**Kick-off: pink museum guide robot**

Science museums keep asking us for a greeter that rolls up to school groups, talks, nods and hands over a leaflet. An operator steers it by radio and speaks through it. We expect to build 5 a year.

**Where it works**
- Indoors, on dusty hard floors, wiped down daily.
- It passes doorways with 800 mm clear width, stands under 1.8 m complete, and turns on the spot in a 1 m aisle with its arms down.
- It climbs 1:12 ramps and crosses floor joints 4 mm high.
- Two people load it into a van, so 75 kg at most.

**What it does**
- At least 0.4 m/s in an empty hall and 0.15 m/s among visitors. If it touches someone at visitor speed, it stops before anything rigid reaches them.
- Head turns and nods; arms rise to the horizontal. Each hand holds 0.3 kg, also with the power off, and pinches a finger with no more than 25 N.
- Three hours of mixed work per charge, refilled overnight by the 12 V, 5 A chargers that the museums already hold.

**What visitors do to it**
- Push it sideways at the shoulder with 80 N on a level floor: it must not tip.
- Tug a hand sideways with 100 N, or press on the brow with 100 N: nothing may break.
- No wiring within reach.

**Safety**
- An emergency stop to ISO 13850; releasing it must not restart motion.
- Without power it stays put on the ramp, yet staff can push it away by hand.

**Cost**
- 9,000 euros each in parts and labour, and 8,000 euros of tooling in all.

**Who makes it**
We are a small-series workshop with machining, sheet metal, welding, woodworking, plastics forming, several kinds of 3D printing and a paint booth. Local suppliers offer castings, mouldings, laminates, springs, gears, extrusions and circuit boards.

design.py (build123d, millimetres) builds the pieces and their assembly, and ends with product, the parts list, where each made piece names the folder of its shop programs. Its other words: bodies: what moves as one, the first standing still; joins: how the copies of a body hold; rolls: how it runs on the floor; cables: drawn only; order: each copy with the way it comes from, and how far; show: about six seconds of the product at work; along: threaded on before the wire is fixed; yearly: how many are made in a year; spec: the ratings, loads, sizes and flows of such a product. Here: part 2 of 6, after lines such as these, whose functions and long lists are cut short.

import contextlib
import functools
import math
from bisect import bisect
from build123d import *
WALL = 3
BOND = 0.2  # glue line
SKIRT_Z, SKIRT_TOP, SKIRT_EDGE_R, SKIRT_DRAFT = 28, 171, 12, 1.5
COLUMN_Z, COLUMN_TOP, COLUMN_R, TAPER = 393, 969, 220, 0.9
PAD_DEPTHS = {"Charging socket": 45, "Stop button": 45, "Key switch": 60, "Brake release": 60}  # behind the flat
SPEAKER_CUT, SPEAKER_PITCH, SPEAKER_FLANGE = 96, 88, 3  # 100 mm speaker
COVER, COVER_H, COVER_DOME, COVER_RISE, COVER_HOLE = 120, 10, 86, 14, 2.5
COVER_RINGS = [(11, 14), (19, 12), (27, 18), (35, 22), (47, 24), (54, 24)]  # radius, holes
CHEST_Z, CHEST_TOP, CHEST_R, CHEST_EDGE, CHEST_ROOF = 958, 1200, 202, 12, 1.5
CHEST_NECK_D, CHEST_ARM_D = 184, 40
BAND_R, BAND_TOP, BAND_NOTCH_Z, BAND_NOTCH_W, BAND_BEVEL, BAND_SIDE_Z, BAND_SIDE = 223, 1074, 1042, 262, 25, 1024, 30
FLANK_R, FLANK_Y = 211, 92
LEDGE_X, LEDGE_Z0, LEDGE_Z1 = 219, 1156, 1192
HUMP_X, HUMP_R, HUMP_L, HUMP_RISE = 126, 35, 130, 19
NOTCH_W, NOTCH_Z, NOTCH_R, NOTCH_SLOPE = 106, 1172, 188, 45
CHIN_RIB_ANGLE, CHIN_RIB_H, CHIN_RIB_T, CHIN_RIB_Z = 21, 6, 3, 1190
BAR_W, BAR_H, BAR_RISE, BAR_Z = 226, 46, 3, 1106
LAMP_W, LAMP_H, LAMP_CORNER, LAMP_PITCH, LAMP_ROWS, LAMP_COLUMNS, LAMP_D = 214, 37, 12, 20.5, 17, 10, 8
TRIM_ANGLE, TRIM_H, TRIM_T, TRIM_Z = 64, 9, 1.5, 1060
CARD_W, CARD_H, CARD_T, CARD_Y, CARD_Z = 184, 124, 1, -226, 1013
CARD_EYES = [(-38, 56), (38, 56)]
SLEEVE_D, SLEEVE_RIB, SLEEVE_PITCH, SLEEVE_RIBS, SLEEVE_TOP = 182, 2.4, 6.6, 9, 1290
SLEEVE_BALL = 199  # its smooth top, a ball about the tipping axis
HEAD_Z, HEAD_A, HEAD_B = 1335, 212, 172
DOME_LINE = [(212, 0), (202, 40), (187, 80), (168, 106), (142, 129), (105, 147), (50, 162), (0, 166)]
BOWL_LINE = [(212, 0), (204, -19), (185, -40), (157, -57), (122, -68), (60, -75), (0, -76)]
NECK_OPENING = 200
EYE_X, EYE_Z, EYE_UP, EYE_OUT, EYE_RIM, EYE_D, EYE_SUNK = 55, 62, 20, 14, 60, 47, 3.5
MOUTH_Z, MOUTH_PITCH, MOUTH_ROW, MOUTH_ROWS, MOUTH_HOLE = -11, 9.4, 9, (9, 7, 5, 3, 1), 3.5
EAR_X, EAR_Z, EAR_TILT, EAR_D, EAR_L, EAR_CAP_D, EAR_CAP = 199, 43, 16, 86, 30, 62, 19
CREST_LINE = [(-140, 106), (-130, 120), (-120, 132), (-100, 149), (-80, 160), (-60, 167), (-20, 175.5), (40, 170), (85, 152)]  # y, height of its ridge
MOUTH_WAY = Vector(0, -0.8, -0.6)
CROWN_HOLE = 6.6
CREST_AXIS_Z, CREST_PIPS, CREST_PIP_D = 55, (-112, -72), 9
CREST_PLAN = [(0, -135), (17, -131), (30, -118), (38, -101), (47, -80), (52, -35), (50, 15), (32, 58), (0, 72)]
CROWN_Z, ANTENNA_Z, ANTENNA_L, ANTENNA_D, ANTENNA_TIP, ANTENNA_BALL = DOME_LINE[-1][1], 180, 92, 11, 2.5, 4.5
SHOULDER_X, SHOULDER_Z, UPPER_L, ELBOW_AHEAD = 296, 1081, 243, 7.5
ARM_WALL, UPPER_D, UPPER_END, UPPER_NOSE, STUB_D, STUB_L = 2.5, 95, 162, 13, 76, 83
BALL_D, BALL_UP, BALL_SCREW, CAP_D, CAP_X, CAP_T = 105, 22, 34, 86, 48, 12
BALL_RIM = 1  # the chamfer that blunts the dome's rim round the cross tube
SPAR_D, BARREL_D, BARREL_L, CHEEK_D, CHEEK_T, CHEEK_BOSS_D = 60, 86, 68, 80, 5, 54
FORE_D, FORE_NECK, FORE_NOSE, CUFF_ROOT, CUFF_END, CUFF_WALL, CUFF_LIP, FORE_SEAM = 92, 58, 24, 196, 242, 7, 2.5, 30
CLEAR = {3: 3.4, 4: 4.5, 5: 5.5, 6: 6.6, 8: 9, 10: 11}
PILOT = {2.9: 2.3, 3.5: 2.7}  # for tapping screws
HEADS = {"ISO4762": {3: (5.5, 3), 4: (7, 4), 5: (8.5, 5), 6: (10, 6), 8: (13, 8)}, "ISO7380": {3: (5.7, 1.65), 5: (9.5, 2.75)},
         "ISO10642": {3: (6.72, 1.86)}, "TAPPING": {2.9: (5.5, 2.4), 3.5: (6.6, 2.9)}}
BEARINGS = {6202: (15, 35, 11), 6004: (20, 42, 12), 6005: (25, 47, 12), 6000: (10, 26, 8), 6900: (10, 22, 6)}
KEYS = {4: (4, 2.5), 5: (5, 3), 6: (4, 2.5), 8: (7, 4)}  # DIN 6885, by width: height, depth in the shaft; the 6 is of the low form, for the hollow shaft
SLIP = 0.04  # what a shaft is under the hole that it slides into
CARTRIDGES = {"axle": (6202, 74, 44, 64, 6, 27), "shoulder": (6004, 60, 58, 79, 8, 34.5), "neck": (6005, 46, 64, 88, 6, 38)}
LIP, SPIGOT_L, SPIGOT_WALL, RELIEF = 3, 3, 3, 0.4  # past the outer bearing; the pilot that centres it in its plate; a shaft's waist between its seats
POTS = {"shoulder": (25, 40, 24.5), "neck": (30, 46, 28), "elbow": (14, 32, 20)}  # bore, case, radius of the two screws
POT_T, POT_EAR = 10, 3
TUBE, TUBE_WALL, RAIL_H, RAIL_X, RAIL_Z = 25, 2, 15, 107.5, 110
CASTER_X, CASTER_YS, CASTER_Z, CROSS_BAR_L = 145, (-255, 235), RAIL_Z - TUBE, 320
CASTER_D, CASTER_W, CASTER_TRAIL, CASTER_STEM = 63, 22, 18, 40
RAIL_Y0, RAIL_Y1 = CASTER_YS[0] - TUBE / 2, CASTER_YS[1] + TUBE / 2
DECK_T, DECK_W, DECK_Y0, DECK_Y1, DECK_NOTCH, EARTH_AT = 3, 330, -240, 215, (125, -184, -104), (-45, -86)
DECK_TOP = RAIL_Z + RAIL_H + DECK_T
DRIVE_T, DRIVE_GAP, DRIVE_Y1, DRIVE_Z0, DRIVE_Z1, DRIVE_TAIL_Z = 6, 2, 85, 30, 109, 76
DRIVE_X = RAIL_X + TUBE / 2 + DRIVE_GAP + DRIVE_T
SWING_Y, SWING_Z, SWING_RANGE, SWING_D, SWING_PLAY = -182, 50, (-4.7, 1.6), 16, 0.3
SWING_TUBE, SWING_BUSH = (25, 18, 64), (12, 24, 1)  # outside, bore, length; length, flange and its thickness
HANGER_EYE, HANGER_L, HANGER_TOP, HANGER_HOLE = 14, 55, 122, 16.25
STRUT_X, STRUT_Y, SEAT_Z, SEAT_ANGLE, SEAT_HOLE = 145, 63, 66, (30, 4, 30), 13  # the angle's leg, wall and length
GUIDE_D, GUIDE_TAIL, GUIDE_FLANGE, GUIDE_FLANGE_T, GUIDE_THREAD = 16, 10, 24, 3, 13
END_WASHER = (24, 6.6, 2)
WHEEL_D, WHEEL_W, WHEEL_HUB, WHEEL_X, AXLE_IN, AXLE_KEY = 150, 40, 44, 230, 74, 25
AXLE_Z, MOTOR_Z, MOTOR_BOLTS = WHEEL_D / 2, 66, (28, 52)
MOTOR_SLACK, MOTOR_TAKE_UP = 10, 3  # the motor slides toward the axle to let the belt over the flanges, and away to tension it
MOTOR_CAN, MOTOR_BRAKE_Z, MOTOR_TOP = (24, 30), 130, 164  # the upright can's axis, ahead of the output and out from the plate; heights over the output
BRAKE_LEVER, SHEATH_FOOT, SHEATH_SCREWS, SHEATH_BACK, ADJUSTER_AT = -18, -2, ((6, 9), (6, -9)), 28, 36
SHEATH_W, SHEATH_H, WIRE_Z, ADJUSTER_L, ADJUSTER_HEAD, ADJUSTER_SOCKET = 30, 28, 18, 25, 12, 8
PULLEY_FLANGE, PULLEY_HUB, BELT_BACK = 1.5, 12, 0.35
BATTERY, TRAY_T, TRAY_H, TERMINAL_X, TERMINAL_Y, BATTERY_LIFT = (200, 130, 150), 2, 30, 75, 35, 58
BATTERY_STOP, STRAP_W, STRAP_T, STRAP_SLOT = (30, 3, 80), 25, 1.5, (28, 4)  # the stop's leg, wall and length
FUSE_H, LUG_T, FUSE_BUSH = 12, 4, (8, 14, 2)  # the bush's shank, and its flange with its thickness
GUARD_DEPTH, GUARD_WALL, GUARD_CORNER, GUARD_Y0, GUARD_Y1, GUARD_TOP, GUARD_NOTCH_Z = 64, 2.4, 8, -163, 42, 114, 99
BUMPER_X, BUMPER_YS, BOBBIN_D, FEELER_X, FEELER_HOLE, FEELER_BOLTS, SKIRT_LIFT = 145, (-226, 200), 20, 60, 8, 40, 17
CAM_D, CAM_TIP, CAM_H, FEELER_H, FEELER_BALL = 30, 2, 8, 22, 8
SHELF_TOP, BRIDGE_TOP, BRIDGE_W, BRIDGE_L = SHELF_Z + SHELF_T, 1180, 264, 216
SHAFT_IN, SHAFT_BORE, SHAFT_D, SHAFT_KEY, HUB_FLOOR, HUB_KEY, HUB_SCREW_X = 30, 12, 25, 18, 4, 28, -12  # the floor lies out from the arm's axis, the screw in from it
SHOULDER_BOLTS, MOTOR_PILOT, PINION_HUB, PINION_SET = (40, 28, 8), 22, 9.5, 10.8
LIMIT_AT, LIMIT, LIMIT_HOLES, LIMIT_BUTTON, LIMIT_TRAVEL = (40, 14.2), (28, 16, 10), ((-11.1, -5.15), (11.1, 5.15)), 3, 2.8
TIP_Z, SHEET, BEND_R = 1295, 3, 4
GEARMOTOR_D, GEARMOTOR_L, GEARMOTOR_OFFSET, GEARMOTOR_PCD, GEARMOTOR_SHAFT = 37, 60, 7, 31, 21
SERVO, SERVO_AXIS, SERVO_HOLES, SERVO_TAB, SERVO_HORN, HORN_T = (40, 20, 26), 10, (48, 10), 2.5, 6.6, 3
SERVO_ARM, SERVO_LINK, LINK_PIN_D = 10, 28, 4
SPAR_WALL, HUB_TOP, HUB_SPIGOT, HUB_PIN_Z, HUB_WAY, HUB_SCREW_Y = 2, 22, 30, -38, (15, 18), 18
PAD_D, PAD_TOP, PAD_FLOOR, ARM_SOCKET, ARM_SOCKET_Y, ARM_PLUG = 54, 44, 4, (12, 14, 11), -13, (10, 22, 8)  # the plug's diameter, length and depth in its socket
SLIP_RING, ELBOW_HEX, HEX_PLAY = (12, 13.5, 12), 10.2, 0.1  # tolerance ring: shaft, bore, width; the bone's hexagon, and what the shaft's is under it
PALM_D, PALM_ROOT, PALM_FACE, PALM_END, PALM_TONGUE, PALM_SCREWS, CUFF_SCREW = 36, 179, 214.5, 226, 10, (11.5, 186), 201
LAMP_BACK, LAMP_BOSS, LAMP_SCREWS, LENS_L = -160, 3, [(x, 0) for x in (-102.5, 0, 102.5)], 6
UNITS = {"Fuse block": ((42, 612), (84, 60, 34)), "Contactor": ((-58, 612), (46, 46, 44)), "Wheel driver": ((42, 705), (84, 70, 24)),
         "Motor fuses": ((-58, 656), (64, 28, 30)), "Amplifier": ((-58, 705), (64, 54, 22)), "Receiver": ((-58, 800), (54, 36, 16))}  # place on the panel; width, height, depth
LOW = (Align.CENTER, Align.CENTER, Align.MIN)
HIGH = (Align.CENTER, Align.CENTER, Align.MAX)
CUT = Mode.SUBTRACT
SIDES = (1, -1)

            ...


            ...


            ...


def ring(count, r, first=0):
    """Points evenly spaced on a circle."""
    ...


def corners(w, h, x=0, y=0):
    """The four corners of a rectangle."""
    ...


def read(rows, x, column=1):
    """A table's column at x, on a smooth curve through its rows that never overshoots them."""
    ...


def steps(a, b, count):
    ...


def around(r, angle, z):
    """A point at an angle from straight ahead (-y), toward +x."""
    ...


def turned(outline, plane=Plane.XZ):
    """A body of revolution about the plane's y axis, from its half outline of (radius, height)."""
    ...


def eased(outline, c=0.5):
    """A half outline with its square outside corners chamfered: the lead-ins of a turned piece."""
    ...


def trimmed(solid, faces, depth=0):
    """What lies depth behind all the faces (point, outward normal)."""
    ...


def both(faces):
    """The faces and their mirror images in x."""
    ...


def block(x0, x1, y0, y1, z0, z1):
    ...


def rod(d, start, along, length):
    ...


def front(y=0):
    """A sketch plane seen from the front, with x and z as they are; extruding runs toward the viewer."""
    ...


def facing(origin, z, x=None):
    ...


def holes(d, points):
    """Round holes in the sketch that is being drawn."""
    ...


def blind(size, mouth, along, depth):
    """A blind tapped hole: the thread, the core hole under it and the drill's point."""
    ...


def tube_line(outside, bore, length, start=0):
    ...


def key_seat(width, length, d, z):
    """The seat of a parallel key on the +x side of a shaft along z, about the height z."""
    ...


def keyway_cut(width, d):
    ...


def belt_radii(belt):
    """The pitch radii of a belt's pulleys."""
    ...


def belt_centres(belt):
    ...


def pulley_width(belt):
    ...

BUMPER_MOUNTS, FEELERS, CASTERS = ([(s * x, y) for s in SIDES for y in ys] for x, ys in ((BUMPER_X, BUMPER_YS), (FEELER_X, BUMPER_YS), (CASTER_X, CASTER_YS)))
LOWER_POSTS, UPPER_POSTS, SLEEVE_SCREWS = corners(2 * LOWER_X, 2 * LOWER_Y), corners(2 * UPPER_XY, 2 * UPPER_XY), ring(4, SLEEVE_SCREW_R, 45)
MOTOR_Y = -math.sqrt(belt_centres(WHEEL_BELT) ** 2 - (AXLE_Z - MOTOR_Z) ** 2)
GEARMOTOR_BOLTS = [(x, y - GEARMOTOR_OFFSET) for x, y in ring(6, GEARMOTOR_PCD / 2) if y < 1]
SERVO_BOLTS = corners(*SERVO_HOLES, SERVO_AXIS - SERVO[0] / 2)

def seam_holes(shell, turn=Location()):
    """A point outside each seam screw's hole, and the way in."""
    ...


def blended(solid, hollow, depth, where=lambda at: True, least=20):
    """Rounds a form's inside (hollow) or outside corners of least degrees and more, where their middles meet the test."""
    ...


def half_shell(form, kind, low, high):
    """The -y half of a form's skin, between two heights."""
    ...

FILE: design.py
def make_speaker_cover():
    ball = ((COVER_DOME / 2) ** 2 + COVER_RISE ** 2) / (2 * COVER_RISE)
    centre = COVER_H + COVER_RISE - ball
    with BuildPart() as p:
        Box(COVER, COVER, COVER_H, align=LOW)
        fillet(p.edges().filter_by(Axis.Z) + p.edges().group_by(Axis.Z)[-1], 4)
        Box(COVER - 5, COVER - 5, COVER_H - 2.5, align=LOW, mode=CUT)
        for r, floor, mode in ((ball, COVER_H - 1, Mode.ADD), (ball - 2.5, COVER_H - 3, CUT)):
            with BuildSketch(Plane.XZ):
                with Locations((0, centre)):
                    Circle(r)
                with Locations((0, floor)):
                    Rectangle(COVER, COVER, align=(Align.MIN, Align.MIN), mode=Mode.INTERSECT)
            revolve(axis=Axis.Z, mode=mode)
        with BuildSketch():
            with Locations(*corners(SPEAKER_PITCH, SPEAKER_PITCH)):
                Circle(4)
                Circle(PILOT[3.5] / 2, mode=CUT)
        extrude(amount=COVER_H - 2)
        with BuildSketch():
            with Locations(*[spot for r, count in COVER_RINGS for spot in ring(count, r, 7.5)]):
                Circle(COVER_HOLE / 2)
        extrude(amount=COVER_H + COVER_RISE, mode=CUT)
    return p.part


# ---------------------------------------------------------------- chest
def chest_radius(z):
    return CHEST_R - (z - BAR_Z) * tan(TAPER)


def chest_drum(depth, low, high):
    return turned([(0, low), (chest_radius(low) - depth, low), (chest_radius(high) - depth, high), (0, high)], Plane.YZ)


def shelf_cut(z, r, depth, slope=BAND_BEVEL):
    """The room above a ledge that slopes up from the band's face at height z to the radius r."""
    z, r = z - depth / cos(slope), r - depth
    return turned([(BAND_R + 10, z - 10 * tan(slope)), (r, z + (BAND_R - r) * tan(slope)), (r, CHEST_TOP + 20), (BAND_R + 10, CHEST_TOP + 20)], Plane.YZ)


ROOF, FRONT_HALF = ((0, 0, CHEST_TOP), (0, -sin(CHEST_ROOF), cos(CHEST_ROOF))), ((0, -50, 0), (0, 1, 0))


def chest_band(depth):
    """The wide band round the chest's foot, notched in front and sloped under the arms."""
    low, r = CHEST_Z - 30, BAND_R - depth
    with BuildPart() as p:
        add(trimmed(turned([(0, low), (r, low), (r, BAND_TOP + 40), (0, BAND_TOP + 40)], Plane.YZ), both([((BAND_R, 0, BAND_SIDE_Z), (cos(BAND_SIDE), -0.03, sin(BAND_SIDE)))]), depth))
        add(shelf_cut(BAND_TOP, 170, depth), mode=CUT)
        add(trimmed(shelf_cut(BAND_NOTCH_Z, 170, depth), [FRONT_HALF, *both([((BAND_NOTCH_W / 2, -180, BAND_NOTCH_Z), (1, 1, -0.38))])], -depth), mode=CUT)
        split(bisect_by=front(10))
    seen = lambda at: math.hypot(at.X, at.Y) > 180 and at.Z > low + 1 and at.Y < 9
    return blended(blended(p.solid(), True, depth, seen), False, depth, seen)


def chest_shoulder(depth):
    """The +x flank, with the ledge that overhangs the arm."""
    low, r, corner = CHEST_Z + 40, FLANK_R - depth, (LEDGE_X, -FLANK_Y, LEDGE_Z0)
    with BuildPart() as p:
        add(trimmed(turned([(0, low), (r, low), (r, LEDGE_Z0 + 12), (0, LEDGE_Z0 + 12)], Plane.YZ), [(corner, (0, -1, 0))], depth))
        add(trimmed(block(150, 260, -150, 20, 1100, 1250), [(corner, (0, -1, 0)), (corner, (1, -0.03, -0.05)), (corner, (sin(22), -0.04, -cos(22))),
                                                            ((LEDGE_X, -FLANK_Y, LEDGE_Z1), (sin(9), -0.03, cos(9))), ROOF], depth))
        add(block(150, 300, -150, 10, 900, 1300), mode=Mode.INTERSECT)
    return blended(blended(p.solid(), True, depth), False, depth, lambda at: at.X > 151 and at.Y < 9 and at.Z > low + 1)


@functools.cache
def chest_form(face, depth=0):
    """The chest as a solid, depth under its outside, and true in its -y half; face: with the lamp bar and the notch under the chin."""
    rim_z = CHEST_TOP - 5 - CHEST_EDGE - depth * tan(22.5)
    rim_r, shoulder = chest_radius(rim_z) - depth, chest_shoulder(depth)
    with BuildPart() as p:
        add(trimmed(turned([(0, CHEST_Z), (chest_radius(CHEST_Z) - depth, CHEST_Z), (rim_r, rim_z), (rim_r - 30, rim_z + 30), (0, rim_z + 30)], Plane.YZ), [ROOF], depth))
        if face:
            add(trimmed(shelf_cut(NOTCH_Z - (BAND_R - CHEST_R) * tan(NOTCH_SLOPE), NOTCH_R, depth, NOTCH_SLOPE),
                        [FRONT_HALF, *both([((NOTCH_W / 2, -CHEST_R + 6, NOTCH_Z), (1, 1.6, -0.15))])], -depth), mode=CUT)
            add(lamp_bar(depth))
        add([shoulder, shoulder.mirror(Plane.YZ)])
        split(bisect_by=front(5))
    form = blended(p.solid(), True, depth, lambda at: abs(at.X) > 150 and at.Z > CHEST_Z + 41, 30)
    form = blended(form.fuse(chest_band(depth)).split(front(4)).solid(), True, depth, lambda at: at.Z < BAR_Z, 35)
    return blended(form.fuse(*humps(depth)).split(front(3)).solid(), True, depth, lambda at: at.Z > NOTCH_Z and at.Y > -HUMP_L and abs(at.X) < 165)


def humps(depth):
    """The two humps beside the neck, depth under their outside."""
    z = CHEST_TOP + HUMP_RISE - HUMP_R
    with BuildPart() as p:
        with BuildSketch(Plane.XY.offset(z)):
            Ellipse(HUMP_R - depth, HUMP_L / 2 - depth)
            split(bisect_by=Plane.YZ)
        revolve(axis=Axis((0, 0, z), (0, 1, 0)))
    return [p.part.translate((s * HUMP_X, 0, 0)) for s in SIDES]


def lamp_bar(depth):
    """The low plinth round the lamps; its edges slope at 30 degrees."""
    r, h = CHEST_R + BAR_RISE, BAR_H / 2 - depth * tan(15)
    end, foot = math.degrees(math.asin(BAR_W / 2 / r)), r - depth - 20 * tan(30)
    top = [(chest_radius(z) + BAR_RISE - depth, z) for z in (BAR_Z - h, BAR_Z + h)]
    bar = turned([(0, BAR_Z - h - 20), (foot, BAR_Z - h - 20), *top, (foot, BAR_Z + h + 20), (0, BAR_Z + h + 20)], Plane.YZ)
    return trimmed(bar, [FRONT_HALF, *both([(tuple(around(r, end, 0)), tuple(around(1, end + 30, 0)))])], depth)


def chest_half(face):
    """Half a chest, facing -y, with its half of the openings for neck and shoulders."""
    with BuildPart() as p:
        add(half_shell(chest_form, face, CHEST_Z, CHEST_TOP + 50))
        add([rod(CHEST_NECK_D, (0, 0, CHEST_TOP - 20), (0, 0, 1), 60), rod(CHEST_ARM_D, (-300, 0, SHOULDER_Z), (1, 0, 0), 600)], mode=CUT)
    return p.part


def make_chest_front():
    with BuildPart() as p:
        add(chest_half(True))
        with BuildSketch(front(0)):
            with Locations((0, BAR_Z)):
                RectangleRounded(LAMP_W, LAMP_H, LAMP_CORNER)
        extrude(amount=300, mode=CUT)
    return p.part


def make_chest_back():
    with BuildPart() as p:
        add(chest_half(False))
        add([rod(CLEAR[5], at, way, 8) for at, way in shell_screw_holes("chest") + seam_holes("chest", HALF_TURN)], mode=CUT)
    return p.part


TRIM_R = chest_radius(TRIM_Z - TRIM_H / 2) + BOND / 2


def make_chest_trim():
    """The pale strip in the band's notch."""
    with BuildPart() as p:
        with BuildSketch(Plane((0, 0, TRIM_Z), x_dir=around(1, -TRIM_ANGLE / 2, 0), z_dir=around(-1, 90 - TRIM_ANGLE / 2, 0))):
            with Locations((TRIM_R + TRIM_T / 2, 0)):
                Rectangle(TRIM_T, TRIM_H)
        revolve(axis=Axis.Z, revolution_arc=TRIM_ANGLE)
    return p.part


def make_chin_rib():
    with BuildPart() as p:
        with BuildSketch(Plane((0, 0, CHIN_RIB_Z), x_dir=around(1, -CHIN_RIB_ANGLE / 2, 0), z_dir=around(-1, 90 - CHIN_RIB_ANGLE / 2, 0))) as s:
            with Locations((NOTCH_R + BOND / 2, 0)):
                Rectangle(CHIN_RIB_T, CHIN_RIB_H, align=(Align.MIN, Align.CENTER))
            fillet(s.vertices().group_by(Axis.X)[-1], CHIN_RIB_T - 0.5)
        revolve(axis=Axis.Z, revolution_arc=CHIN_RIB_ANGLE)
    return p.part


def make_name_card():
    with BuildPart() as p:
        with BuildSketch():
            RectangleRounded(CARD_W, CARD_H, 2)
            with Locations(*CARD_EYES):
                Circle(2, mode=CUT)
        extrude(amount=CARD_T)
    return p.part


def make_neck_sleeve():
    """Ribbed; it stands on the bridge. Its top is a ball about the tipping axis, which keeps the gap to the head's rim under 4.5 however the head moves."""
    root, h, centre = SLEEVE_D / 2 - SLEEVE_RIB, SLEEVE_TOP - BRIDGE_TOP, TIP_Z - BRIDGE_TOP
    bore, ball = root - 2, SLEEVE_BALL / 2
    foot = lambda r, wall: (wall, centre - math.sqrt(r * r - wall * wall))
    first = foot(ball, SLEEVE_D / 2)[1] - (SLEEVE_RIBS + 0.5) * SLEEVE_PITCH
    wave = [(root + SLEEVE_RIB * (1 - cos(90 * k)) / 2, first + k * SLEEVE_PITCH / 4) for k in range(4 * SLEEVE_RIBS + 3)]
    rim = lambda r: (math.sqrt(r * r - (centre - h) ** 2), h)
    with BuildPart() as p:
        with BuildSketch(Plane.XZ):
            with BuildLine():
                for k in range(len(wave) - 1):
                    TangentArc(wave[k + k % 2], wave[k + 1 - k % 2], tangent=(0, -1 if k % 2 else 1))
                RadiusArc(rim(ball), wave[-1], ball)
                Line(rim(ball), rim(ball - ARM_WALL))
                RadiusArc(rim(ball - ARM_WALL), foot(ball - ARM_WALL, bore), ball - ARM_WALL)
                Polyline(foot(ball - ARM_WALL, bore), (bore, 3), (bore - 13, 3), (bore - 13, 0), (root, 0), wave[0])
            make_face()
        revolve(axis=Axis.Z)
        with Locations(*SLEEVE_SCREWS):
            Cylinder(CLEAR[4] / 2, 3, align=LOW, mode=CUT)
    return p.part


# ---------------------------------------------------------------- head
def head_line(points, depth):
    """Points of the head's outline from the crease to the pole, depth under its outside."""
    line = Edge.make_spline([Vector(*p) for p in points], [(Vector(*points[1]) - Vector(*points[0]) + Vector(2, 0)).normalized(), Vector(-1, 0)])
    inward = 1 if points[-1][1] > 0 else -1
    return [line @ t + (line % t).cross(Vector(0, 0, -inward)) * depth for t in steps(0, 1, 16)]


@functools.cache
def head_form(upper, depth):
    """The dome or the bowl as a solid, depth under its outside; it runs on a little past the crease."""
    line = head_line(DOME_LINE if upper else BOWL_LINE, depth)
    start = line[0] + (line[0] - line[1]).normalized() * (4 + max(depth, 0))
    slim = (HEAD_B - depth) / (HEAD_A - depth)
    rings = [Edge.make_spline([(x, y * slim, p.Y) for x, y in ring(24, p.X, 90)], periodic=True, parameters=list(range(25))) for p in (start, *line[1:-1])]
    return Solid.make_loft([Wire([edge]) for edge in rings])


def on_head(x, z):
    """The point of the face at x and z."""
    line = head_line(DOME_LINE if z > 0 else BOWL_LINE, 0)
    r = read([(abs(p.Y), p.X) for p in line], abs(z))
    return Vector(x, -math.sqrt(r * r - x * x) * HEAD_B / HEAD_A, z)


def eye_plane(side):
    out = Vector(side * sin(EYE_OUT) * cos(EYE_UP), -cos(EYE_OUT) * cos(EYE_UP), sin(EYE_UP))
    return Plane(on_head(side * EYE_X, EYE_Z), x_dir=Vector(0, 0, 1).cross(out), z_dir=out)


def ear_plane(side):
    return Plane((side * EAR_X, 0, EAR_Z), x_dir=(0, side, 0), z_dir=(side * cos(EAR_TILT), 0, sin(EAR_TILT)))


def mouth_holes():
    return [on_head((k - (count - 1) / 2) * MOUTH_PITCH, MOUTH_Z - row * MOUTH_ROW) for row, count in enumerate(MOUTH_ROWS) for k in range(count)]


def make_head_dome():
    with BuildPart() as p:
        add(head_form(True, 0))
        add(head_form(True, WALL), mode=CUT)
        split(bisect_by=Plane.XY.offset(BOND))
        with Locations(*[eye_plane(s) for s in SIDES]):
            Cylinder(EYE_RIM / 2, 30, mode=CUT)
        Cylinder(CROWN_HOLE / 2, 200, align=LOW, mode=CUT)
    return p.part


def make_head_bowl():
    with BuildPart() as p:
        add(head_form(False, 0))
        add(head_form(False, WALL), mode=CUT)
        split(bisect_by=Plane.XY.offset(-BOND), keep=Keep.BOTTOM)
        Cylinder(NECK_OPENING / 2, 200, mode=CUT)
        add([rod(MOUTH_HOLE, at + MOUTH_WAY * 8, -MOUTH_WAY, 16) for at in mouth_holes()], mode=CUT)
    return p.part


def make_crest():
    """A pale shield on the crown, with two pips in front and a collar for the antenna."""
    ridge = [(z - CREST_AXIS_Z, y) for y, z in CREST_LINE]
    with BuildPart() as p:
        with BuildSketch(Plane.XY.offset(CREST_AXIS_Z)):
            with BuildLine():
                Spline(ridge)
                Polyline(ridge[-1], (0, ridge[-1][1]), (0, ridge[0][1]), ridge[0])
            make_face()
        revolve(axis=Axis((0, 0, CREST_AXIS_Z), (0, 1, 0)))
        with BuildSketch(Plane.XY.offset(80)):
            with BuildLine():
                Spline(CREST_PLAN + [(-x, y) for x, y in CREST_PLAN[-2:0:-1]], periodic=True)
            make_face()
        extrude(amount=120, mode=Mode.INTERSECT)
        with Locations(*[(0, y, read(CREST_LINE, y) - 1) for y in CREST_PIPS]):
            Sphere(CREST_PIP_D / 2)
        add(rod(ANTENNA_D + 3, (0, 0, CROWN_Z + 4), (0, 0, 1), ANTENNA_Z - CROWN_Z - 4))
        add([head_form(True, -BOND), rod(CROWN_HOLE, (0, 0, 80), (0, 0, 1), 120)], mode=CUT)
    return p.part


def make_ear_pod():
    with BuildPart() as p:
        with BuildSketch(Plane.XZ) as s:
            with BuildLine():
                Polyline((EAR_CAP_D / 2 - 5, EAR_L + 9), (EAR_CAP_D / 2 - 1, EAR_L + 8), (EAR_CAP_D / 2, EAR_L), (EAR_D / 2 - 1, EAR_L), (EAR_D / 2, -20),
                         (EAR_D / 2 - 5, -20), (EAR_D / 2 - 5, EAR_L - 4), (0, EAR_L - 4), (0, EAR_L + EAR_CAP))
                TangentArc((0, EAR_L + EAR_CAP), (EAR_CAP_D / 2 - 5, EAR_L + 9), tangent=(1, 0))
            make_face()
            fillet(s.vertices().sort_by_distance((EAR_D / 2, EAR_L))[0], 4)
        revolve(axis=Axis.Z)
        add([ear_plane(1).to_local_coords(s) for s in (head_form(True, -BOND), block(0, 300, -99, 99, -50, 1))], mode=CUT)
    return p.part


# ---------------------------------------------------------------- arm covers
def dome_screw(side):
    """On the dome's surface, in front (-1) or behind (1); z points out."""
    out = Vector(0, side * cos(BALL_SCREW), sin(BALL_SCREW))
    return facing(Vector(0, 0, BALL_UP) + out * (BALL_D / 2), out, (1, 0, 0))


def make_upper_arm_shell():
    """Sleeve and cross tube in one; the stub points to -x, toward the chest, and the pad on top sits on the hub."""
    r, top = UPPER_D / 2, BALL_UP + 12
    with BuildPart() as p:
        for grow, mode in ((0, Mode.ADD), (-ARM_WALL, CUT)):
            with BuildSketch(Plane.XZ) as s:
                with Locations((0, top + grow)):
                    Rectangle(r + grow, top + UPPER_END - 5 + 2 * grow, align=(Align.MIN, Align.MAX))
                fillet(s.vertices().group_by(Axis.X)[-1].sort_by(Axis.Y)[0], UPPER_NOSE + grow)
                chamfer(s.vertices().group_by(Axis.X)[-1].sort_by(Axis.Y)[-1], 10)
            revolve(axis=Axis.Z, mode=mode)
            add(rod(STUB_D + 2 * grow, (CAP_X + grow, 0, 0), (-1, 0, 0), CAP_X + STUB_L - grow), mode=mode)
            if not grow:
                add(turned([(0, -UPPER_END), (SPAR_D / 2 + 3, -UPPER_END), (SPAR_D / 2 + 6, 6 - UPPER_END), (0, 6 - UPPER_END)]))
        add(rod(PAD_D, (0, 0, HUB_TOP), (0, 0, 1), PAD_TOP - HUB_TOP))
        add([dome_screw(s) * make_ring(9, 0, 20, -ARM_WALL - 20.3) for s in SIDES])
        add([dome_screw(s) * make_ring(PILOT[2.9], 0, 12, -12) for s in SIDES], mode=CUT)
        add([rod(SPAR_D + 0.6, (0, 0, -UPPER_END), (0, 0, 1), 10), rod(20.6, (CAP_X, 0, 0), (-1, 0, 0), 4)], mode=CUT)
        add([rod(d, (x, 0, HUB_TOP), (0, 0, 1), 30) for x, d in ((HUB_SCREW_X, 11), HUB_WAY)], mode=CUT)
        with Locations(*[(0, s * HUB_SCREW_Y, PAD_TOP) for s in SIDES]):
            CounterBoreHole(CLEAR[4] / 2, 4, PAD_TOP - HUB_TOP - PAD_FLOOR, PAD_TOP - HUB_TOP)
    return p.part


def make_shoulder_dome():
    with BuildPart() as p:
        with Locations((0, 0, BALL_UP)):
            Sphere(BALL_D / 2, rotation=(0, 0, 90))
            Sphere(BALL_D / 2 - ARM_WALL, rotation=(0, 0, 90), mode=CUT)
        add(block(-60, CAP_X - 0.3, -60, 60, 3, 100), mode=Mode.INTERSECT)
        add([rod(UPPER_D + 0.6, (0, 0, 0), (0, 0, 1), BALL_UP + 6), rod(STUB_D + 0.6, (-60, 0, 0), (1, 0, 0), 120)], mode=CUT)
        chamfer(p.faces().sort_by(SortBy.AREA)[-1].edges().filter_by(GeomType.BSPLINE), BALL_RIM)
        add([dome_screw(s) * turned([(0, -4), (1.6, -4), (1.6, -0.8), (3.1, -0.8), (3.1, 1), (0, 1)]) for s in SIDES], mode=CUT)
    return p.part


def make_shoulder_cap():
    with BuildPart() as p:
        Cylinder(CAP_D / 2, CAP_T, align=LOW)
        fillet(p.edges().group_by(Axis.Z)[-1], CAP_T - 4)
        fillet(p.edges().group_by(Axis.Z)[0], 3)
        Cylinder(10, ARM_WALL, align=HIGH)
    return p.part


@functools.cache
def forearm_form():
    """The whole forearm cover: a neck that rides on the barrel, the sleeve, and a cuff notched above and below."""
    r, neck, bore, nose = FORE_D / 2, SPAR_D / 2, FORE_D / 2 - CUFF_WALL, -FORE_NECK - FORE_NOSE
    palm = PALM_D / 2 + 0.1
    with BuildPart() as p:
        with BuildSketch(Plane.XZ):
            with BuildLine():
                Polyline((neck + 3, -FORE_NECK), (neck, -FORE_NECK), (neck, -20), (neck - ARM_WALL, -20), (neck - ARM_WALL, -FORE_NECK - 3), (neck + 1.5, -FORE_NECK - 3))
                TangentArc((r - ARM_WALL, nose), (neck + 1.5, -FORE_NECK - 3), tangent=(0, 1))
                Polyline((r - ARM_WALL, nose), (r - ARM_WALL, 3 - CUFF_ROOT), (palm, 3 - CUFF_ROOT), (palm, -CUFF_ROOT - 10), (26, -CUFF_ROOT - 10), (26, -CUFF_ROOT),
                         (bore, -CUFF_ROOT), (bore, -CUFF_END - 5), (r, -CUFF_END - 5), (r, nose))
                TangentArc((r, nose), (neck + 3, -FORE_NECK), tangent=(0, 1))
            make_face()
        revolve(axis=Axis.Z)
        add(rod(BARREL_D + 1, (-50, 0, 0), (1, 0, 0), 100), mode=CUT)
        with BuildSketch(Plane.XZ, mode=Mode.PRIVATE) as lobes:
            Polygon((0, 4 - CUFF_ROOT), (r - 9, -CUFF_END), (r + 10, -CUFF_END), (r + 10, -CUFF_END - 20), (-r - 10, -CUFF_END - 20), (-r - 10, -CUFF_END), (9 - r, -CUFF_END), align=None)
            fillet(lobes.vertices().filter_by(lambda v: abs(v.X) < r), 14)
        notch = extrude(lobes.sketch, amount=60, both=True, mode=Mode.PRIVATE)
        add(notch.cut(rod(2 * bore - 1, (0, 0, 0), (0, 0, -1), CUFF_ROOT + 12)), mode=CUT)
        fillet([e for e in p.edges() if abs(math.hypot(e.center().X, e.center().Y) - r) < 0.1 and max((e @ t).Z for t in (0, 1)) < 5 - CUFF_ROOT], CUFF_LIP)
    return p.part


# ---------------------------------------------------------------- standard parts
def make_screw(standard, d, length):
    if standard == "ISO4026":
        return turned([(0, -length), (0.38 * d, -length), (d / 2, 0.12 * d - length), (d / 2, 0), (0, 0)])
    head, h = HEADS[standard][d]
    with BuildPart() as p:
        if standard == "ISO10642":
            add(turned([(0, -length), (d / 2, -length), (d / 2, -h), (head / 2, 0), (0, 0)]))
        else:
            crown = {"ISO4762": 0.46, "ISO7380": 0.3, "TAPPING": 0.33}[standard]
            point = [(0.1 * d, -length), (d / 2, 0.8 * d - length)] if standard == "TAPPING" else [(d / 2, -length)]
            add(turned([(0, -length), *point, (d / 2, 0), (head / 2, 0), (head / 2, h * (0.9 if standard == "ISO4762" else 0.4)), (head * crown, h), (0, h)]))
        with BuildSketch(Plane.XY.offset(0 if standard == "ISO10642" else h)):
            RegularPolygon(0.38 * d, 6)
        extrude(amount=-0.6 * h, mode=CUT)
    return p.part


def make_shoulder_screw(d, length, thread, thread_l, head, head_h):
    """The shoulder stands on z = 0, and the thread points to -z."""
    with BuildPart() as p:
        add(turned([(0, -thread_l), (thread / 2, -thread_l), (thread / 2, 0), (d / 2, 0), (d / 2, length), (head / 2, length), (head / 2, length + head_h), (0, length + head_h)]))
        with BuildSketch(Plane.XY.offset(length + head_h)):
            RegularPolygon(0.3 * d, 6)
        extrude(amount=-0.6 * head_h, mode=CUT)
    return p.part


def make_ring(outside, bore, length, start=0):
    """Washers, inserts, standoffs and the like."""
    with BuildPart() as p:
        with Locations((0, 0, start)):
            Cylinder(outside / 2, length, align=LOW)
            if bore:
                Cylinder(bore / 2, length, align=LOW, mode=CUT)
    return p.part


def make_cable_bush(hole):
    """A ribbed nylon bush; its collar stands on z = 0."""
    r = hole / 2
    return turned([(r - 0.8, -6), (r + 0.04, -6), (r + 0.04, 0), (r + 1.5, 0), (r + 1.5, 1.5), (r - 0.8, 1.5)])


def make_pin(d, length):
    return turned(eased([(0, 0), (d / 2, 0), (d / 2, length), (0, length)], 0.1 * d))


def make_nut(d, flats, height, collar=0):
    with BuildPart() as p:
        with BuildSketch():
            RegularPolygon(flats / 2, 6, major_radius=False)
        extrude(amount=height)
        if collar:
            Cylinder(flats / 2 - 0.5, height + collar, align=LOW)
        Cylinder(d / 2, height + collar, align=LOW, mode=CUT)
    return p.part


def make_bearing_ring(number, outer):
    d, outside, width = BEARINGS[number]
    return turned(eased(tube_line(outside, d + 0.34 * (outside - d), width) if outer else tube_line(d + 0.32 * (outside - d), d, width), 0.3))


def make_tolerance_ring():
    """A corrugated spring strip, drawn as the plain ring that it fills"""
    shaft, bore, width = SLIP_RING
    return make_ring(bore + 0.06, shaft - 0.06, width)


def make_key(width, length):
    """It lies on z = 0, along x."""
    with BuildPart() as p:
        with BuildSketch():
            SlotOverall(length, width)
        extrude(amount=KEYS[width][0])
    return p.part


# ---------------------------------------------------------------- bought units
def make_pulley(belt, large, bore, hub, set_screw=0, key=0):
    """An HTD pulley with flanges; the hub is on top, and its set screw and keyway on +x."""
    pitch, teeth, width = belt[0], belt[1 + large], pulley_width(belt)
    r = belt_radii(belt)[large] - 0.12 * pitch
    with BuildPart() as p:
        with BuildSketch():
            Circle(r)
            holes(0.6 * pitch, ring(teeth, r - 0.12 * pitch))
        extrude(amount=width)
        with Locations((0, 0, 0), (0, 0, width - PULLEY_FLANGE)):
            Cylinder(r + 0.7 * pitch, PULLEY_FLANGE, align=LOW)
        add(rod(hub, (0, 0, width), (0, 0, 1), PULLEY_HUB))
        Cylinder(bore / 2, 100, mode=CUT)
        if key:
            add(keyway_cut(key, bore), mode=CUT)
        if set_screw:
            add(rod(set_screw, (0, 0, width + PULLEY_HUB / 2), (1, 0, 0), hub), mode=CUT)
    return p.part


def make_belt(belt):
    """The belt's back, round the large pulley at the origin and the small one on +x; without its teeth"""
    (small, large), centres = [r - 0.12 * belt[0] for r in belt_radii(belt)], belt_centres(belt)
    lean = math.degrees(math.acos((large - small) / centres))
    with BuildPart() as p:
        with BuildSketch():
            for grow, mode in ((BELT_BACK * belt[0], Mode.ADD), (0, CUT)):
                with BuildLine():
                    a, b = ([(x + (r + grow) * cos(lean), s * (r + grow) * sin(lean)) for s in SIDES] for x, r in ((0, large), (centres, small)))
                    ThreePointArc(a[0], (-large - grow, 0), a[1])
                    ThreePointArc(b[0], (centres + small + grow, 0), b[1])
                    Line(a[0], b[0])
                    Line(a[1], b[1])
                make_face(mode=mode)
        extrude(amount=belt[3])
    return p.part


def make_motor_shaft(d, start, end, flat):
    """An output shaft along z; its flat looks to +x."""
    with BuildPart() as p:
        add(rod(d, (0, 0, start), (0, 0, 1), end - start))
        add(block(d / 2 - 0.5, d, -d, d, *flat), mode=CUT)
    return p.part


def brake_taps(side):
    """The tapped holes in a wheel motor's brake cover, in the motor's coordinates."""
    return [Vector(side * (u - MOTOR_CAN[0]), MOTOR_TOP, MOTOR_CAN[1] + v) for u, v in SHEATH_SCREWS]


def make_wheel_motor(side):
    """A worm gearmotor with its can upright, and on that a brake; its face is z = 0, and its bearing boss points to -z.
    The brake's release lever holds a microswitch shut, which opens as soon as the lever is drawn back."""
    x, z = -side * MOTOR_CAN[0], MOTOR_CAN[1]
    lever = x + side * BRAKE_LEVER
    with BuildPart() as p:
        Cylinder(35, 42, align=LOW)
        fillet(p.edges().group_by(Axis.Z)[-1], 8)
        add([rod(22, (0, 0, 0), (0, 0, -1), 18), *(rod(d, (x, y0, z), (0, 1, 0), y1 - y0) for d, y0, y1 in ((28, -24, 30), (56, 30, MOTOR_BRAKE_Z), (50, MOTOR_BRAKE_Z, MOTOR_TOP)))])
        add(block(lever - 1.5, lever + 1.5, MOTOR_TOP, MOTOR_TOP + 24, z - 6, z + 6))
        with Locations((lever - side * 7, MOTOR_TOP - 2, z)):
            Box(8, 24, 20)
        add(rod(4, (lever, MOTOR_TOP + 6, z), (-side, 0, 0), 4))
        add([rod(2, (lever - 2, MOTOR_TOP + WIRE_Z, z), (1, 0, 0), 4), *(rod(4, at, (0, -1, 0), 8) for at in brake_taps(side))], mode=CUT)
        add([rod(12.1, (0, 0, -18), (0, 0, 1), 38), *(rod(6, (x, y, 0), (0, 0, 1), 14) for x, y in corners(*MOTOR_BOLTS))], mode=CUT)
    return p.part


def make_cable_adjuster():
    """A hollow M6 screw whose head takes the sheath's end; the thread points to -z."""
    floor = ADJUSTER_HEAD - ADJUSTER_SOCKET
    return turned([(1.1, -ADJUSTER_L), (3, -ADJUSTER_L), (3, 0), (5, 0), (5, ADJUSTER_HEAD), (2.6, ADJUSTER_HEAD), (2.6, floor), (1.1, floor)])


def make_swing_bush():
    """Its flange stands on z = 0."""
    (length, flange, t), bore, seat = SWING_BUSH, SWING_D / 2 + 0.03, SWING_TUBE[1] / 2 + 0.02
    return turned([(bore, t - length), (seat - 0.3, t - length), (seat, t - length + 0.8), (seat, 0), (flange / 2, 0), (flange / 2, t), (bore, t)])


def make_wheel_motor_shaft():
    with BuildPart() as p:
        add(rod(12, (0, 0, AXLE_ENDS[0]), (0, 0, 1), 20 - AXLE_ENDS[0]))
        add(key_seat(4, AXLE_KEY, 12, AXLE_KEYS[0]), mode=CUT)
    return p.part


def make_shoulder_motor():
    """A 5840 worm gearmotor; its face is z = 0, and its pilot points to -z."""
    with BuildPart() as p:
        with Locations((9, 0, 0)):
            Box(58, 40, 32, align=LOW)
        fillet(p.edges().filter_by(Axis.Z), 4)
        add([rod(31, (38, 0, 16), (1, 0, 0), 57), rod(MOTOR_PILOT - SLIP, (0, 0, 0), (0, 0, -1), SPIGOT_L)])
        add([rod(8.1, (0, 0, -SPIGOT_L), (0, 0, 1), 20 + SPIGOT_L), *(rod(4, (x, y, 0), (0, 0, 1), 10) for x, y in corners(*SHOULDER_BOLTS))], mode=CUT)
    return p.part


def make_gearmotor():
    """A 37 mm gearmotor with its shaft off centre; its face is z = 0, and the shaft points to -z."""
    with BuildPart() as p:
        with Locations((0, -GEARMOTOR_OFFSET, 0)):
            Cylinder(GEARMOTOR_D / 2, 27, align=LOW)
            Cylinder(GEARMOTOR_D / 2 - 1.5, GEARMOTOR_L, align=LOW)
        Cylinder(6, 6, align=HIGH)
        add([rod(6.1, (0, 0, -6), (0, 0, 1), 16), *(rod(3, (x, y, 0), (0, 0, 1), 7) for x, y in GEARMOTOR_BOLTS)], mode=CUT)
    return p.part


def make_servo():
    """A standard 40 x 20 servo; the underside of its tabs is z = 0."""
    length, width, depth = SERVO
    with BuildPart() as p:
        with Locations((SERVO_AXIS - length / 2, 0, -depth)):
            Box(length, width, depth + 6, align=LOW)
        with BuildSketch():
            with Locations((SERVO_AXIS - length / 2, 0)):
                RectangleRounded(54, width - 1, 2)
            holes(CLEAR[3], SERVO_BOLTS)
        extrude(amount=SERVO_TAB)
        Cylinder(3.05, 6, align=LOW, mode=CUT)
    return p.part


def make_servo_arm():
    with BuildPart() as p:
        Cylinder(3, SERVO_HORN, align=LOW)
        with BuildSketch(Plane.XY.offset(SERVO_HORN)):
            with Locations((SERVO_ARM / 2, 0)):
                SlotCenterToCenter(SERVO_ARM, 9)
            holes(3, [(SERVO_ARM, 0)])
        extrude(amount=HORN_T)
    return p.part

def make_pot(joint):
    """A through-shaft potentiometer's case, on z = 0."""
    bore, case, r = POTS[joint]
    with BuildPart() as p:
        Cylinder(case / 2, POT_T, align=LOW)
        with BuildSketch():
            SlotCenterToCenter(2 * r, 8, rotation=90)
            holes(CLEAR[3], ring(2, r, 90))
        extrude(amount=POT_EAR)
        Cylinder(bore / 2 + 2.55, POT_T, align=LOW, mode=CUT)
    return p.part


def make_pot_rotor(joint):
    """Its ribbed bore grips the shaft; the ribs are not drawn"""
    bore = POTS[joint][0]
    return make_ring(bore + 5, bore - (0.05 if bore < 18 else 0.08), POT_T - 2, 1)


def make_wheel():
    r, w = WHEEL_D / 2, WHEEL_W / 2
    half = [(7.5, WHEEL_HUB / 2), (18, WHEEL_HUB / 2), (20, 4), (r - 20, 4), (r - 17, w), (r - 4, w), (r, w - 5)]
    with BuildPart() as p:
        add(turned(half + [(r, -z) for r, z in half[::-1]]))
        add(keyway_cut(5, 15), mode=CUT)
    return p.part


def make_caster_stem():
    return turned([(0, -14), (6, -14), (6, -6), (18, -6), (18, 0), (5, 0), (5, CASTER_STEM), (0, CASTER_STEM)])


def make_caster_fork():
    axle = CASTER_D / 2 - CASTER_Z
    with BuildPart() as p:
        add(rod(44, (0, 0, -6.05), (0, 0, -1), 12))
        for s in SIDES:
            with BuildSketch(Plane.YZ.offset(s * (CASTER_W / 2 + 1.6))):
                Polygon((-16, -16), (16, -16), (CASTER_TRAIL + 9, axle), (CASTER_TRAIL + 5, axle - 9), (CASTER_TRAIL - 7, axle - 7), align=None)
            extrude(amount=1.5, both=True)
        add(rod(8, (-CASTER_W / 2 - 5, CASTER_TRAIL, axle), (1, 0, 0), CASTER_W + 10))
        add(rod(12.1, (0, 0, 0), (0, 0, -1), 14.05), mode=CUT)
    return p.part


def make_caster_wheel():
    with BuildPart() as p:
        add(rod(CASTER_D, (-CASTER_W / 2, CASTER_TRAIL, CASTER_D / 2 - CASTER_Z), (1, 0, 0), CASTER_W))
        fillet(p.edges().filter_by(GeomType.CIRCLE), 6)
        add(rod(8.1, (-CASTER_W / 2, CASTER_TRAIL, CASTER_D / 2 - CASTER_Z), (1, 0, 0), CASTER_W), mode=CUT)
    return p.part


def make_battery():
    """With a grip sunk in each end."""
    with BuildPart() as p:
        Box(*BATTERY, align=LOW)
        fillet(p.edges().filter_by(Axis.Z), 6)
        with Locations(*[(s * BATTERY[0] / 2, -15, BATTERY[2] - 25) for s in SIDES]):
            Box(24, 70, 22, mode=CUT)
        with Locations(*[(s * TERMINAL_X, TERMINAL_Y, BATTERY[2] + 4) for s in SIDES]):
            Cylinder(8, 4, align=HIGH)
            Cylinder(3, 14, align=HIGH, mode=CUT)
    return p.part


def make_battery_strap():
    """Webbing over the battery and under the deck, with its cam buckle on top; it lies across y, and the deck's top is z = 0."""
    half = [(TRAY_HALF + 0.1, -DECK_T), (TRAY_HALF + 0.1, TRAY_H), (BATTERY[1] / 2, TRAY_T + BATTERY[2])]
    with BuildPart() as p:
        with BuildSketch(Plane.YZ):
            inner = Polygon(*half, *[(-y, z) for y, z in half[::-1]], align=None)
            offset(amount=STRAP_T)
            add(inner, mode=CUT)
        extrude(amount=STRAP_W / 2, both=True)
        with Locations((0, 30, TRAY_T + BATTERY[2])):
            Box(STRAP_W + 6, 36, 11, align=LOW)
    return p.part


def make_lug_block(height, hole):
    """What a terminal's screw holds down: a cable lug or a cube fuse; its lead leaves toward -y."""
    with BuildPart() as p:
        with Locations((0, -7, 0)):
            Box(16, 30, height, align=LOW)
        Cylinder(hole / 2, height, align=LOW, mode=CUT)
    return p.part


def make_fuse_bush():
    """Keeps the screw off the fuse's upper face and bore, so that all current passes the element; its flange stands on z = 0."""
    (shank, flange, t), bore = FUSE_BUSH, 3.1
    return turned([(bore, 0.5 - FUSE_H), (shank / 2, 0.5 - FUSE_H), (shank / 2, 0), (flange / 2, 0), (flange / 2, t), (bore, t)])


def make_terminal_boot(depth):
    """A rubber hood that grips the terminal screw's head, which bears on z = 0, and reaches down to the battery's lid."""
    head, h = HEADS["ISO4762"][6]
    with BuildPart() as p:
        add(block(-10.5, 10.5, -22, 10.5, -depth, h + 2))
        fillet(p.edges().group_by(Axis.Z)[-1], 2)
        add([block(-8.5, 8.5, -22, 8.5, -depth, 0.5), rod(head - 0.3, (0, 0, 0), (0, 0, 1), h)], mode=CUT)
    return p.part


def make_arm_socket():
    """It lies on z = 0, and its mouth looks to +y."""
    with BuildPart() as p:
        Box(*ARM_SOCKET, align=LOW)
        add(rod(ARM_PLUG[0] - 0.04, (0, ARM_SOCKET[1] / 2, ARM_SOCKET[2] / 2), (0, -1, 0), ARM_PLUG[2]), mode=CUT)
    return p.part


def make_bobbin():
    """A rubber mount with an M6 stud below and a tapped hole above."""
    height = SKIRT_TOP - WALL - DECK_TOP
    return turned([(0, -10), (3, -10), (3, 0), (BOBBIN_D / 2, 0), (BOBBIN_D / 2, height), (3, height), (3, height - 10), (0, height - 10)])


def make_feeler():
    """A limit switch with a ball plunger, drawn as its cam holds it down"""
    top = SKIRT_TOP - WALL - BOND / 2 - CAM_H - DECK_TOP
    with BuildPart() as p:
        with BuildSketch():
            RectangleRounded(FEELER_BOLTS + 10, 16, 3)
            holes(CLEAR[3], ring(2, FEELER_BOLTS / 2))
        extrude(amount=3)
        Box(28, 16, FEELER_H, align=LOW)
        Cylinder(FEELER_BALL / 2 + 1, top - FEELER_BALL / 2 - 1, align=LOW)
        with Locations((0, 0, top - FEELER_BALL / 2)):
            Sphere(FEELER_BALL / 2)
    return p.part


def make_limit_switch():
    """A V3 microswitch; its lever looks to -y, and is drawn as a button"""
    with BuildPart() as p:
        with BuildSketch():
            RectangleRounded(*LIMIT[:2], 2)
            holes(CLEAR[3] - 0.2, LIMIT_HOLES)
        extrude(amount=LIMIT[2])
        add(block(-2.1, 2.1, -LIMIT[1] / 2, LIMIT_TRAVEL - 4, 0.5, 6.1), mode=CUT)
    return p.part


def make_limit_switch_button():
    with BuildPart() as p:
        add(block(-2, 2, -LIMIT[1] / 2 - LIMIT_BUTTON, -4, 0.6, 6))
    return p.part


def unit_bolts(name):
    return ring(2, UNITS[name][1][0] / 2 + 6)


def make_unit(name):
    """A boxed electrical unit with two feet, and a row of terminals along its top."""
    w, h, depth = UNITS[name][1]
    with BuildPart() as p:
        with BuildSketch():
            RectangleRounded(w + 22, 16, 3)
            holes(CLEAR[4], unit_bolts(name))
        extrude(amount=3)
        Box(w, h, depth - 4, align=LOW)
        with Locations(*[(x, 0, 0) for x in steps(8 - w / 2, w / 2 - 8, 3)]):
            Box(9, 12, depth, align=LOW)
    return p.part


def make_panel_fitting(head, height, depth):
    """Stop button, knob, key switch or socket for a 22 mm hole; the panel's face is z = 0."""
    cap = [(9, 4), (9, height - 10), (head / 2, height - 10), (head / 2, height - 4), (head / 2 - 6, height)] if head > 30 else [(head / 2 - 3, height), (8, height), (8, 1)]
    return turned([(0, -depth), (10, -depth), (10, -14), (11, -14), (11, 0), (14.5, 0), (14.5, 4), *cap, (0, cap[-1][1])])


def make_brake_release():
    """A pull knob with a lock in its face, drawn with the key out."""
    with BuildPart() as p:
        add(make_panel_fitting(31, 20, PAD_DEPTHS["Brake release"]))
        with BuildSketch(Plane.XY.offset(20)):
            Circle(8)
            Circle(7, mode=CUT)
            Rectangle(2, 9)
        extrude(amount=-3, mode=CUT)
    return p.part


def make_speaker():
    """The front of its frame is z = 0."""
    with BuildPart() as p:
        with BuildSketch():
            RectangleRounded(SPEAKER_PITCH + 14, SPEAKER_PITCH + 14, 7)
            holes(CLEAR[4], corners(SPEAKER_PITCH, SPEAKER_PITCH))
        extrude(amount=SPEAKER_FLANGE)
        add(turned([(0, 3), (47, 3), (28, 30), (35, 30), (35, 48), (0, 48)]))
        add(turned([(0, 0), (45, 0), (14, 22), (0, 17)]), mode=CUT)
    return p.part


def make_microphone():
    """A capsule in a rubber foot; it hangs under z = 0 and looks to -y."""
    with BuildPart() as p:
        Box(16, 16, 18, align=HIGH)
        add(rod(12, (0, 0, -10), (0, -1, 0), 13))
        Cylinder(1.5, 7, align=HIGH, mode=CUT)
    return p.part


def make_antenna():
    with BuildPart() as p:
        add(turned([(0, -28), (3, -28), (3, 0), (ANTENNA_D / 2, 0), (ANTENNA_D / 2, 8), (ANTENNA_D / 2 - 1.5, 24), (ANTENNA_TIP / 2, ANTENNA_L - 3), (0, ANTENNA_L - 3)]))
        with Locations((0, 0, ANTENNA_L - ANTENNA_BALL / 2)):
            Sphere(ANTENNA_BALL / 2)
    return p.part


def make_lens():
    with BuildPart() as p:
        Cylinder(LAMP_D / 2, LENS_L, align=HIGH)
        fillet(p.edges().group_by(Axis.Z)[-1], 2.5)
    return p.part


# ---------------------------------------------------------------- chassis
def make_side_rail():
    with BuildPart() as p:
        with BuildSketch():
            RectangleRounded(TUBE, RAIL_H, 2 * TUBE_WALL)
            RectangleRounded(TUBE - 2 * TUBE_WALL, RAIL_H - 2 * TUBE_WALL, TUBE_WALL, mode=CUT)
        extrude(amount=(RAIL_Y1 - RAIL_Y0) / 2, both=True)
    return p.part


def make_cross_bar():
    """Welded under the rails' ends; solid, so that the casters' nuts can't crush it."""
    with BuildPart() as p:
        Box(TUBE, TUBE, CROSS_BAR_L)
        with Locations(*[(0, 0, s * CASTER_X) for s in SIDES]):
            Cylinder(CLEAR[10] / 2, TUBE, rotation=(90, 0, 0), mode=CUT)
    return p.part


DECK_TAPS = [(x + s * FEELER_BOLTS / 2, y) for x, y in FEELERS for s in SIDES]


def make_deck():
    """Notched for the wheel motors, and slotted for the battery's strap."""
    x, y0, y1 = DECK_NOTCH
    with BuildPart() as p:
        with BuildSketch() as s:
            with Locations((0, (DECK_Y0 + DECK_Y1) / 2)):
                Rectangle(DECK_W, DECK_Y1 - DECK_Y0)
            with Locations(*[(k * DECK_W / 2, (y0 + y1) / 2) for k in SIDES]):
                Rectangle(DECK_W - 2 * x, y1 - y0, mode=CUT)
            fillet(s.vertices(), 8)
            with Locations(*ring(2, 140, 90)):
                RectangleRounded(150, 80, 15, mode=CUT)
            with Locations(*ring(2, TRAY_HALF + STRAP_SLOT[1] / 2, 90)):
                RectangleRounded(*STRAP_SLOT, 1, mode=CUT)
            holes(CLEAR[8], LOWER_POSTS)
            holes(CLEAR[6], [*BUMPER_MOUNTS, EARTH_AT])
            holes(CLEAR[5], [(k * STRUT_X, STRUT_Y) for k in SIDES])
            holes(3, DECK_TAPS)
        extrude(amount=DECK_T)
    return p.part


def cartridge_pilot(kind):
    """The bored hole in a cartridge's plate."""
    return BEARINGS[CARTRIDGES[kind][0]][1] + 2 * SPIGOT_WALL


def cartridge_bolts(kind):
    return ring(4, CARTRIDGES[kind][5], 45)


GUARD_MIDDLE, GUARD_L = (GUARD_Y0 + GUARD_Y1) / 2, GUARD_Y1 - GUARD_Y0
GUARD_SCREWS = [(s * (GUARD_L / 2 - GUARD_CORNER), GUARD_CORNER) for s in SIDES]
DRIVE_TAPS = cartridge_bolts("axle") + [(GUARD_MIDDLE + x, DRIVE_Z0 - AXLE_Z + y) for x, y in GUARD_SCREWS]


def make_drive_plate():
    """The swing arm, with its origin on the axle: the pivot's tube is welded into its nose, and the spring's seat on its tail.
    The motor slides in its slots, and its screws lie outside the belt."""
    eye = SWING_Z - DRIVE_Z0
    outline = [(SWING_Y - eye, DRIVE_Z0), (DRIVE_Y1, DRIVE_Z0), (DRIVE_Y1, DRIVE_TAIL_Z), (GUARD_Y1, DRIVE_Z1), (GUARD_Y0, DRIVE_Z1), (SWING_Y - eye, SWING_Z + eye)]
    with BuildPart() as p:
        with BuildSketch() as s:
            Polygon(*[(y, z - AXLE_Z) for y, z in outline], align=None)
            fillet(s.vertices(), GUARD_CORNER)
            holes(SWING_TUBE[0] + 0.2, [(SWING_Y, SWING_Z - AXLE_Z)])
            holes(cartridge_pilot("axle"), [(0, 0)])
            holes(5, DRIVE_TAPS)
            with Locations((MOTOR_Y + (MOTOR_SLACK - MOTOR_TAKE_UP) / 2, MOTOR_Z - AXLE_Z)):
                SlotCenterToCenter(MOTOR_SLACK + MOTOR_TAKE_UP, 23, mode=CUT)
                with Locations(*corners(*MOTOR_BOLTS)):
                    SlotCenterToCenter(MOTOR_SLACK + MOTOR_TAKE_UP, CLEAR[6], mode=CUT)
        extrude(amount=DRIVE_T)
    return p.part


HANGER_X = RAIL_X - TUBE / 2
SWING_X0 = HANGER_X + SWING_BUSH[2]
SWING_END = SWING_X0 + SWING_TUBE[2] + SWING_BUSH[2] + SWING_PLAY


def make_hanger():
    """Welded inside a rail, it carries the swing arms' shaft, which is its origin; the hole has play for the welding jig."""
    top = HANGER_TOP - SWING_Z
    with BuildPart() as p:
        with BuildSketch() as s:
            Polygon((-HANGER_EYE, -HANGER_EYE), (HANGER_EYE, -HANGER_EYE), (HANGER_EYE, top), (HANGER_EYE - HANGER_L, top), (HANGER_EYE - HANGER_L, RAIL_Z - SWING_Z),
                    (-HANGER_EYE, HANGER_EYE), align=None)
            fillet(s.vertices().group_by(Axis.Y)[0], HANGER_EYE - 4)
            holes(HANGER_HOLE, [(0, 0)])
        extrude(amount=DRIVE_T)
    return p.part


SWING_SHAFT_LINE = [(0, -SWING_END), ((SWING_D - SLIP) / 2, -SWING_END), ((SWING_D - SLIP) / 2, SWING_END), (0, SWING_END)]


def make_swing_shaft():
    """Across both hangers; a washer on each end keeps the arms on."""
    with BuildPart() as p:
        add(turned(eased(SWING_SHAFT_LINE)))
        add([blind(6, (0, 0, s * SWING_END), (0, 0, -s), AXLE_THREAD) for s in SIDES], mode=CUT)
    return p.part


SWING_TUBE_LINE = tube_line(*SWING_TUBE)


def make_swing_tube():
    """Its two bushes stand far apart, and take the moment of the overhung wheel."""
    return turned(eased(SWING_TUBE_LINE))


def make_spring_seat():
    """An angle along z, with one leg on the drive plate; the guide passes through the other, which lies along +x."""
    leg, wall, length = SEAT_ANGLE
    with BuildPart() as p:
        with BuildSketch():
            Polygon((0, 0), (leg, 0), (leg, wall), (wall, wall), (wall, leg), (0, leg), align=None)
        extrude(amount=length / 2, both=True)
        add(rod(SEAT_HOLE, (STRUT_X - DRIVE_X, 0, 0), (0, 1, 0), wall), mode=CUT)
    return p.part


def swung(z, y, angle):
    """How high a level face of the swing arm, drawn at z, lies at y once the arm has turned by angle."""
    return round(SWING_Z + (z - SWING_Z) / cos(angle) + (y - SWING_Y) * tan(angle), 1)


GUIDE_TOP = DECK_TOP - DECK_T
GUIDE_STEP, GUIDE_END = swung(SEAT_Z, STRUT_Y + GUIDE_D / 2 - 0.5, SWING_RANGE[1]), swung(SEAT_Z - SEAT_ANGLE[1], STRUT_Y + END_WASHER[0] / 2, SWING_RANGE[0])
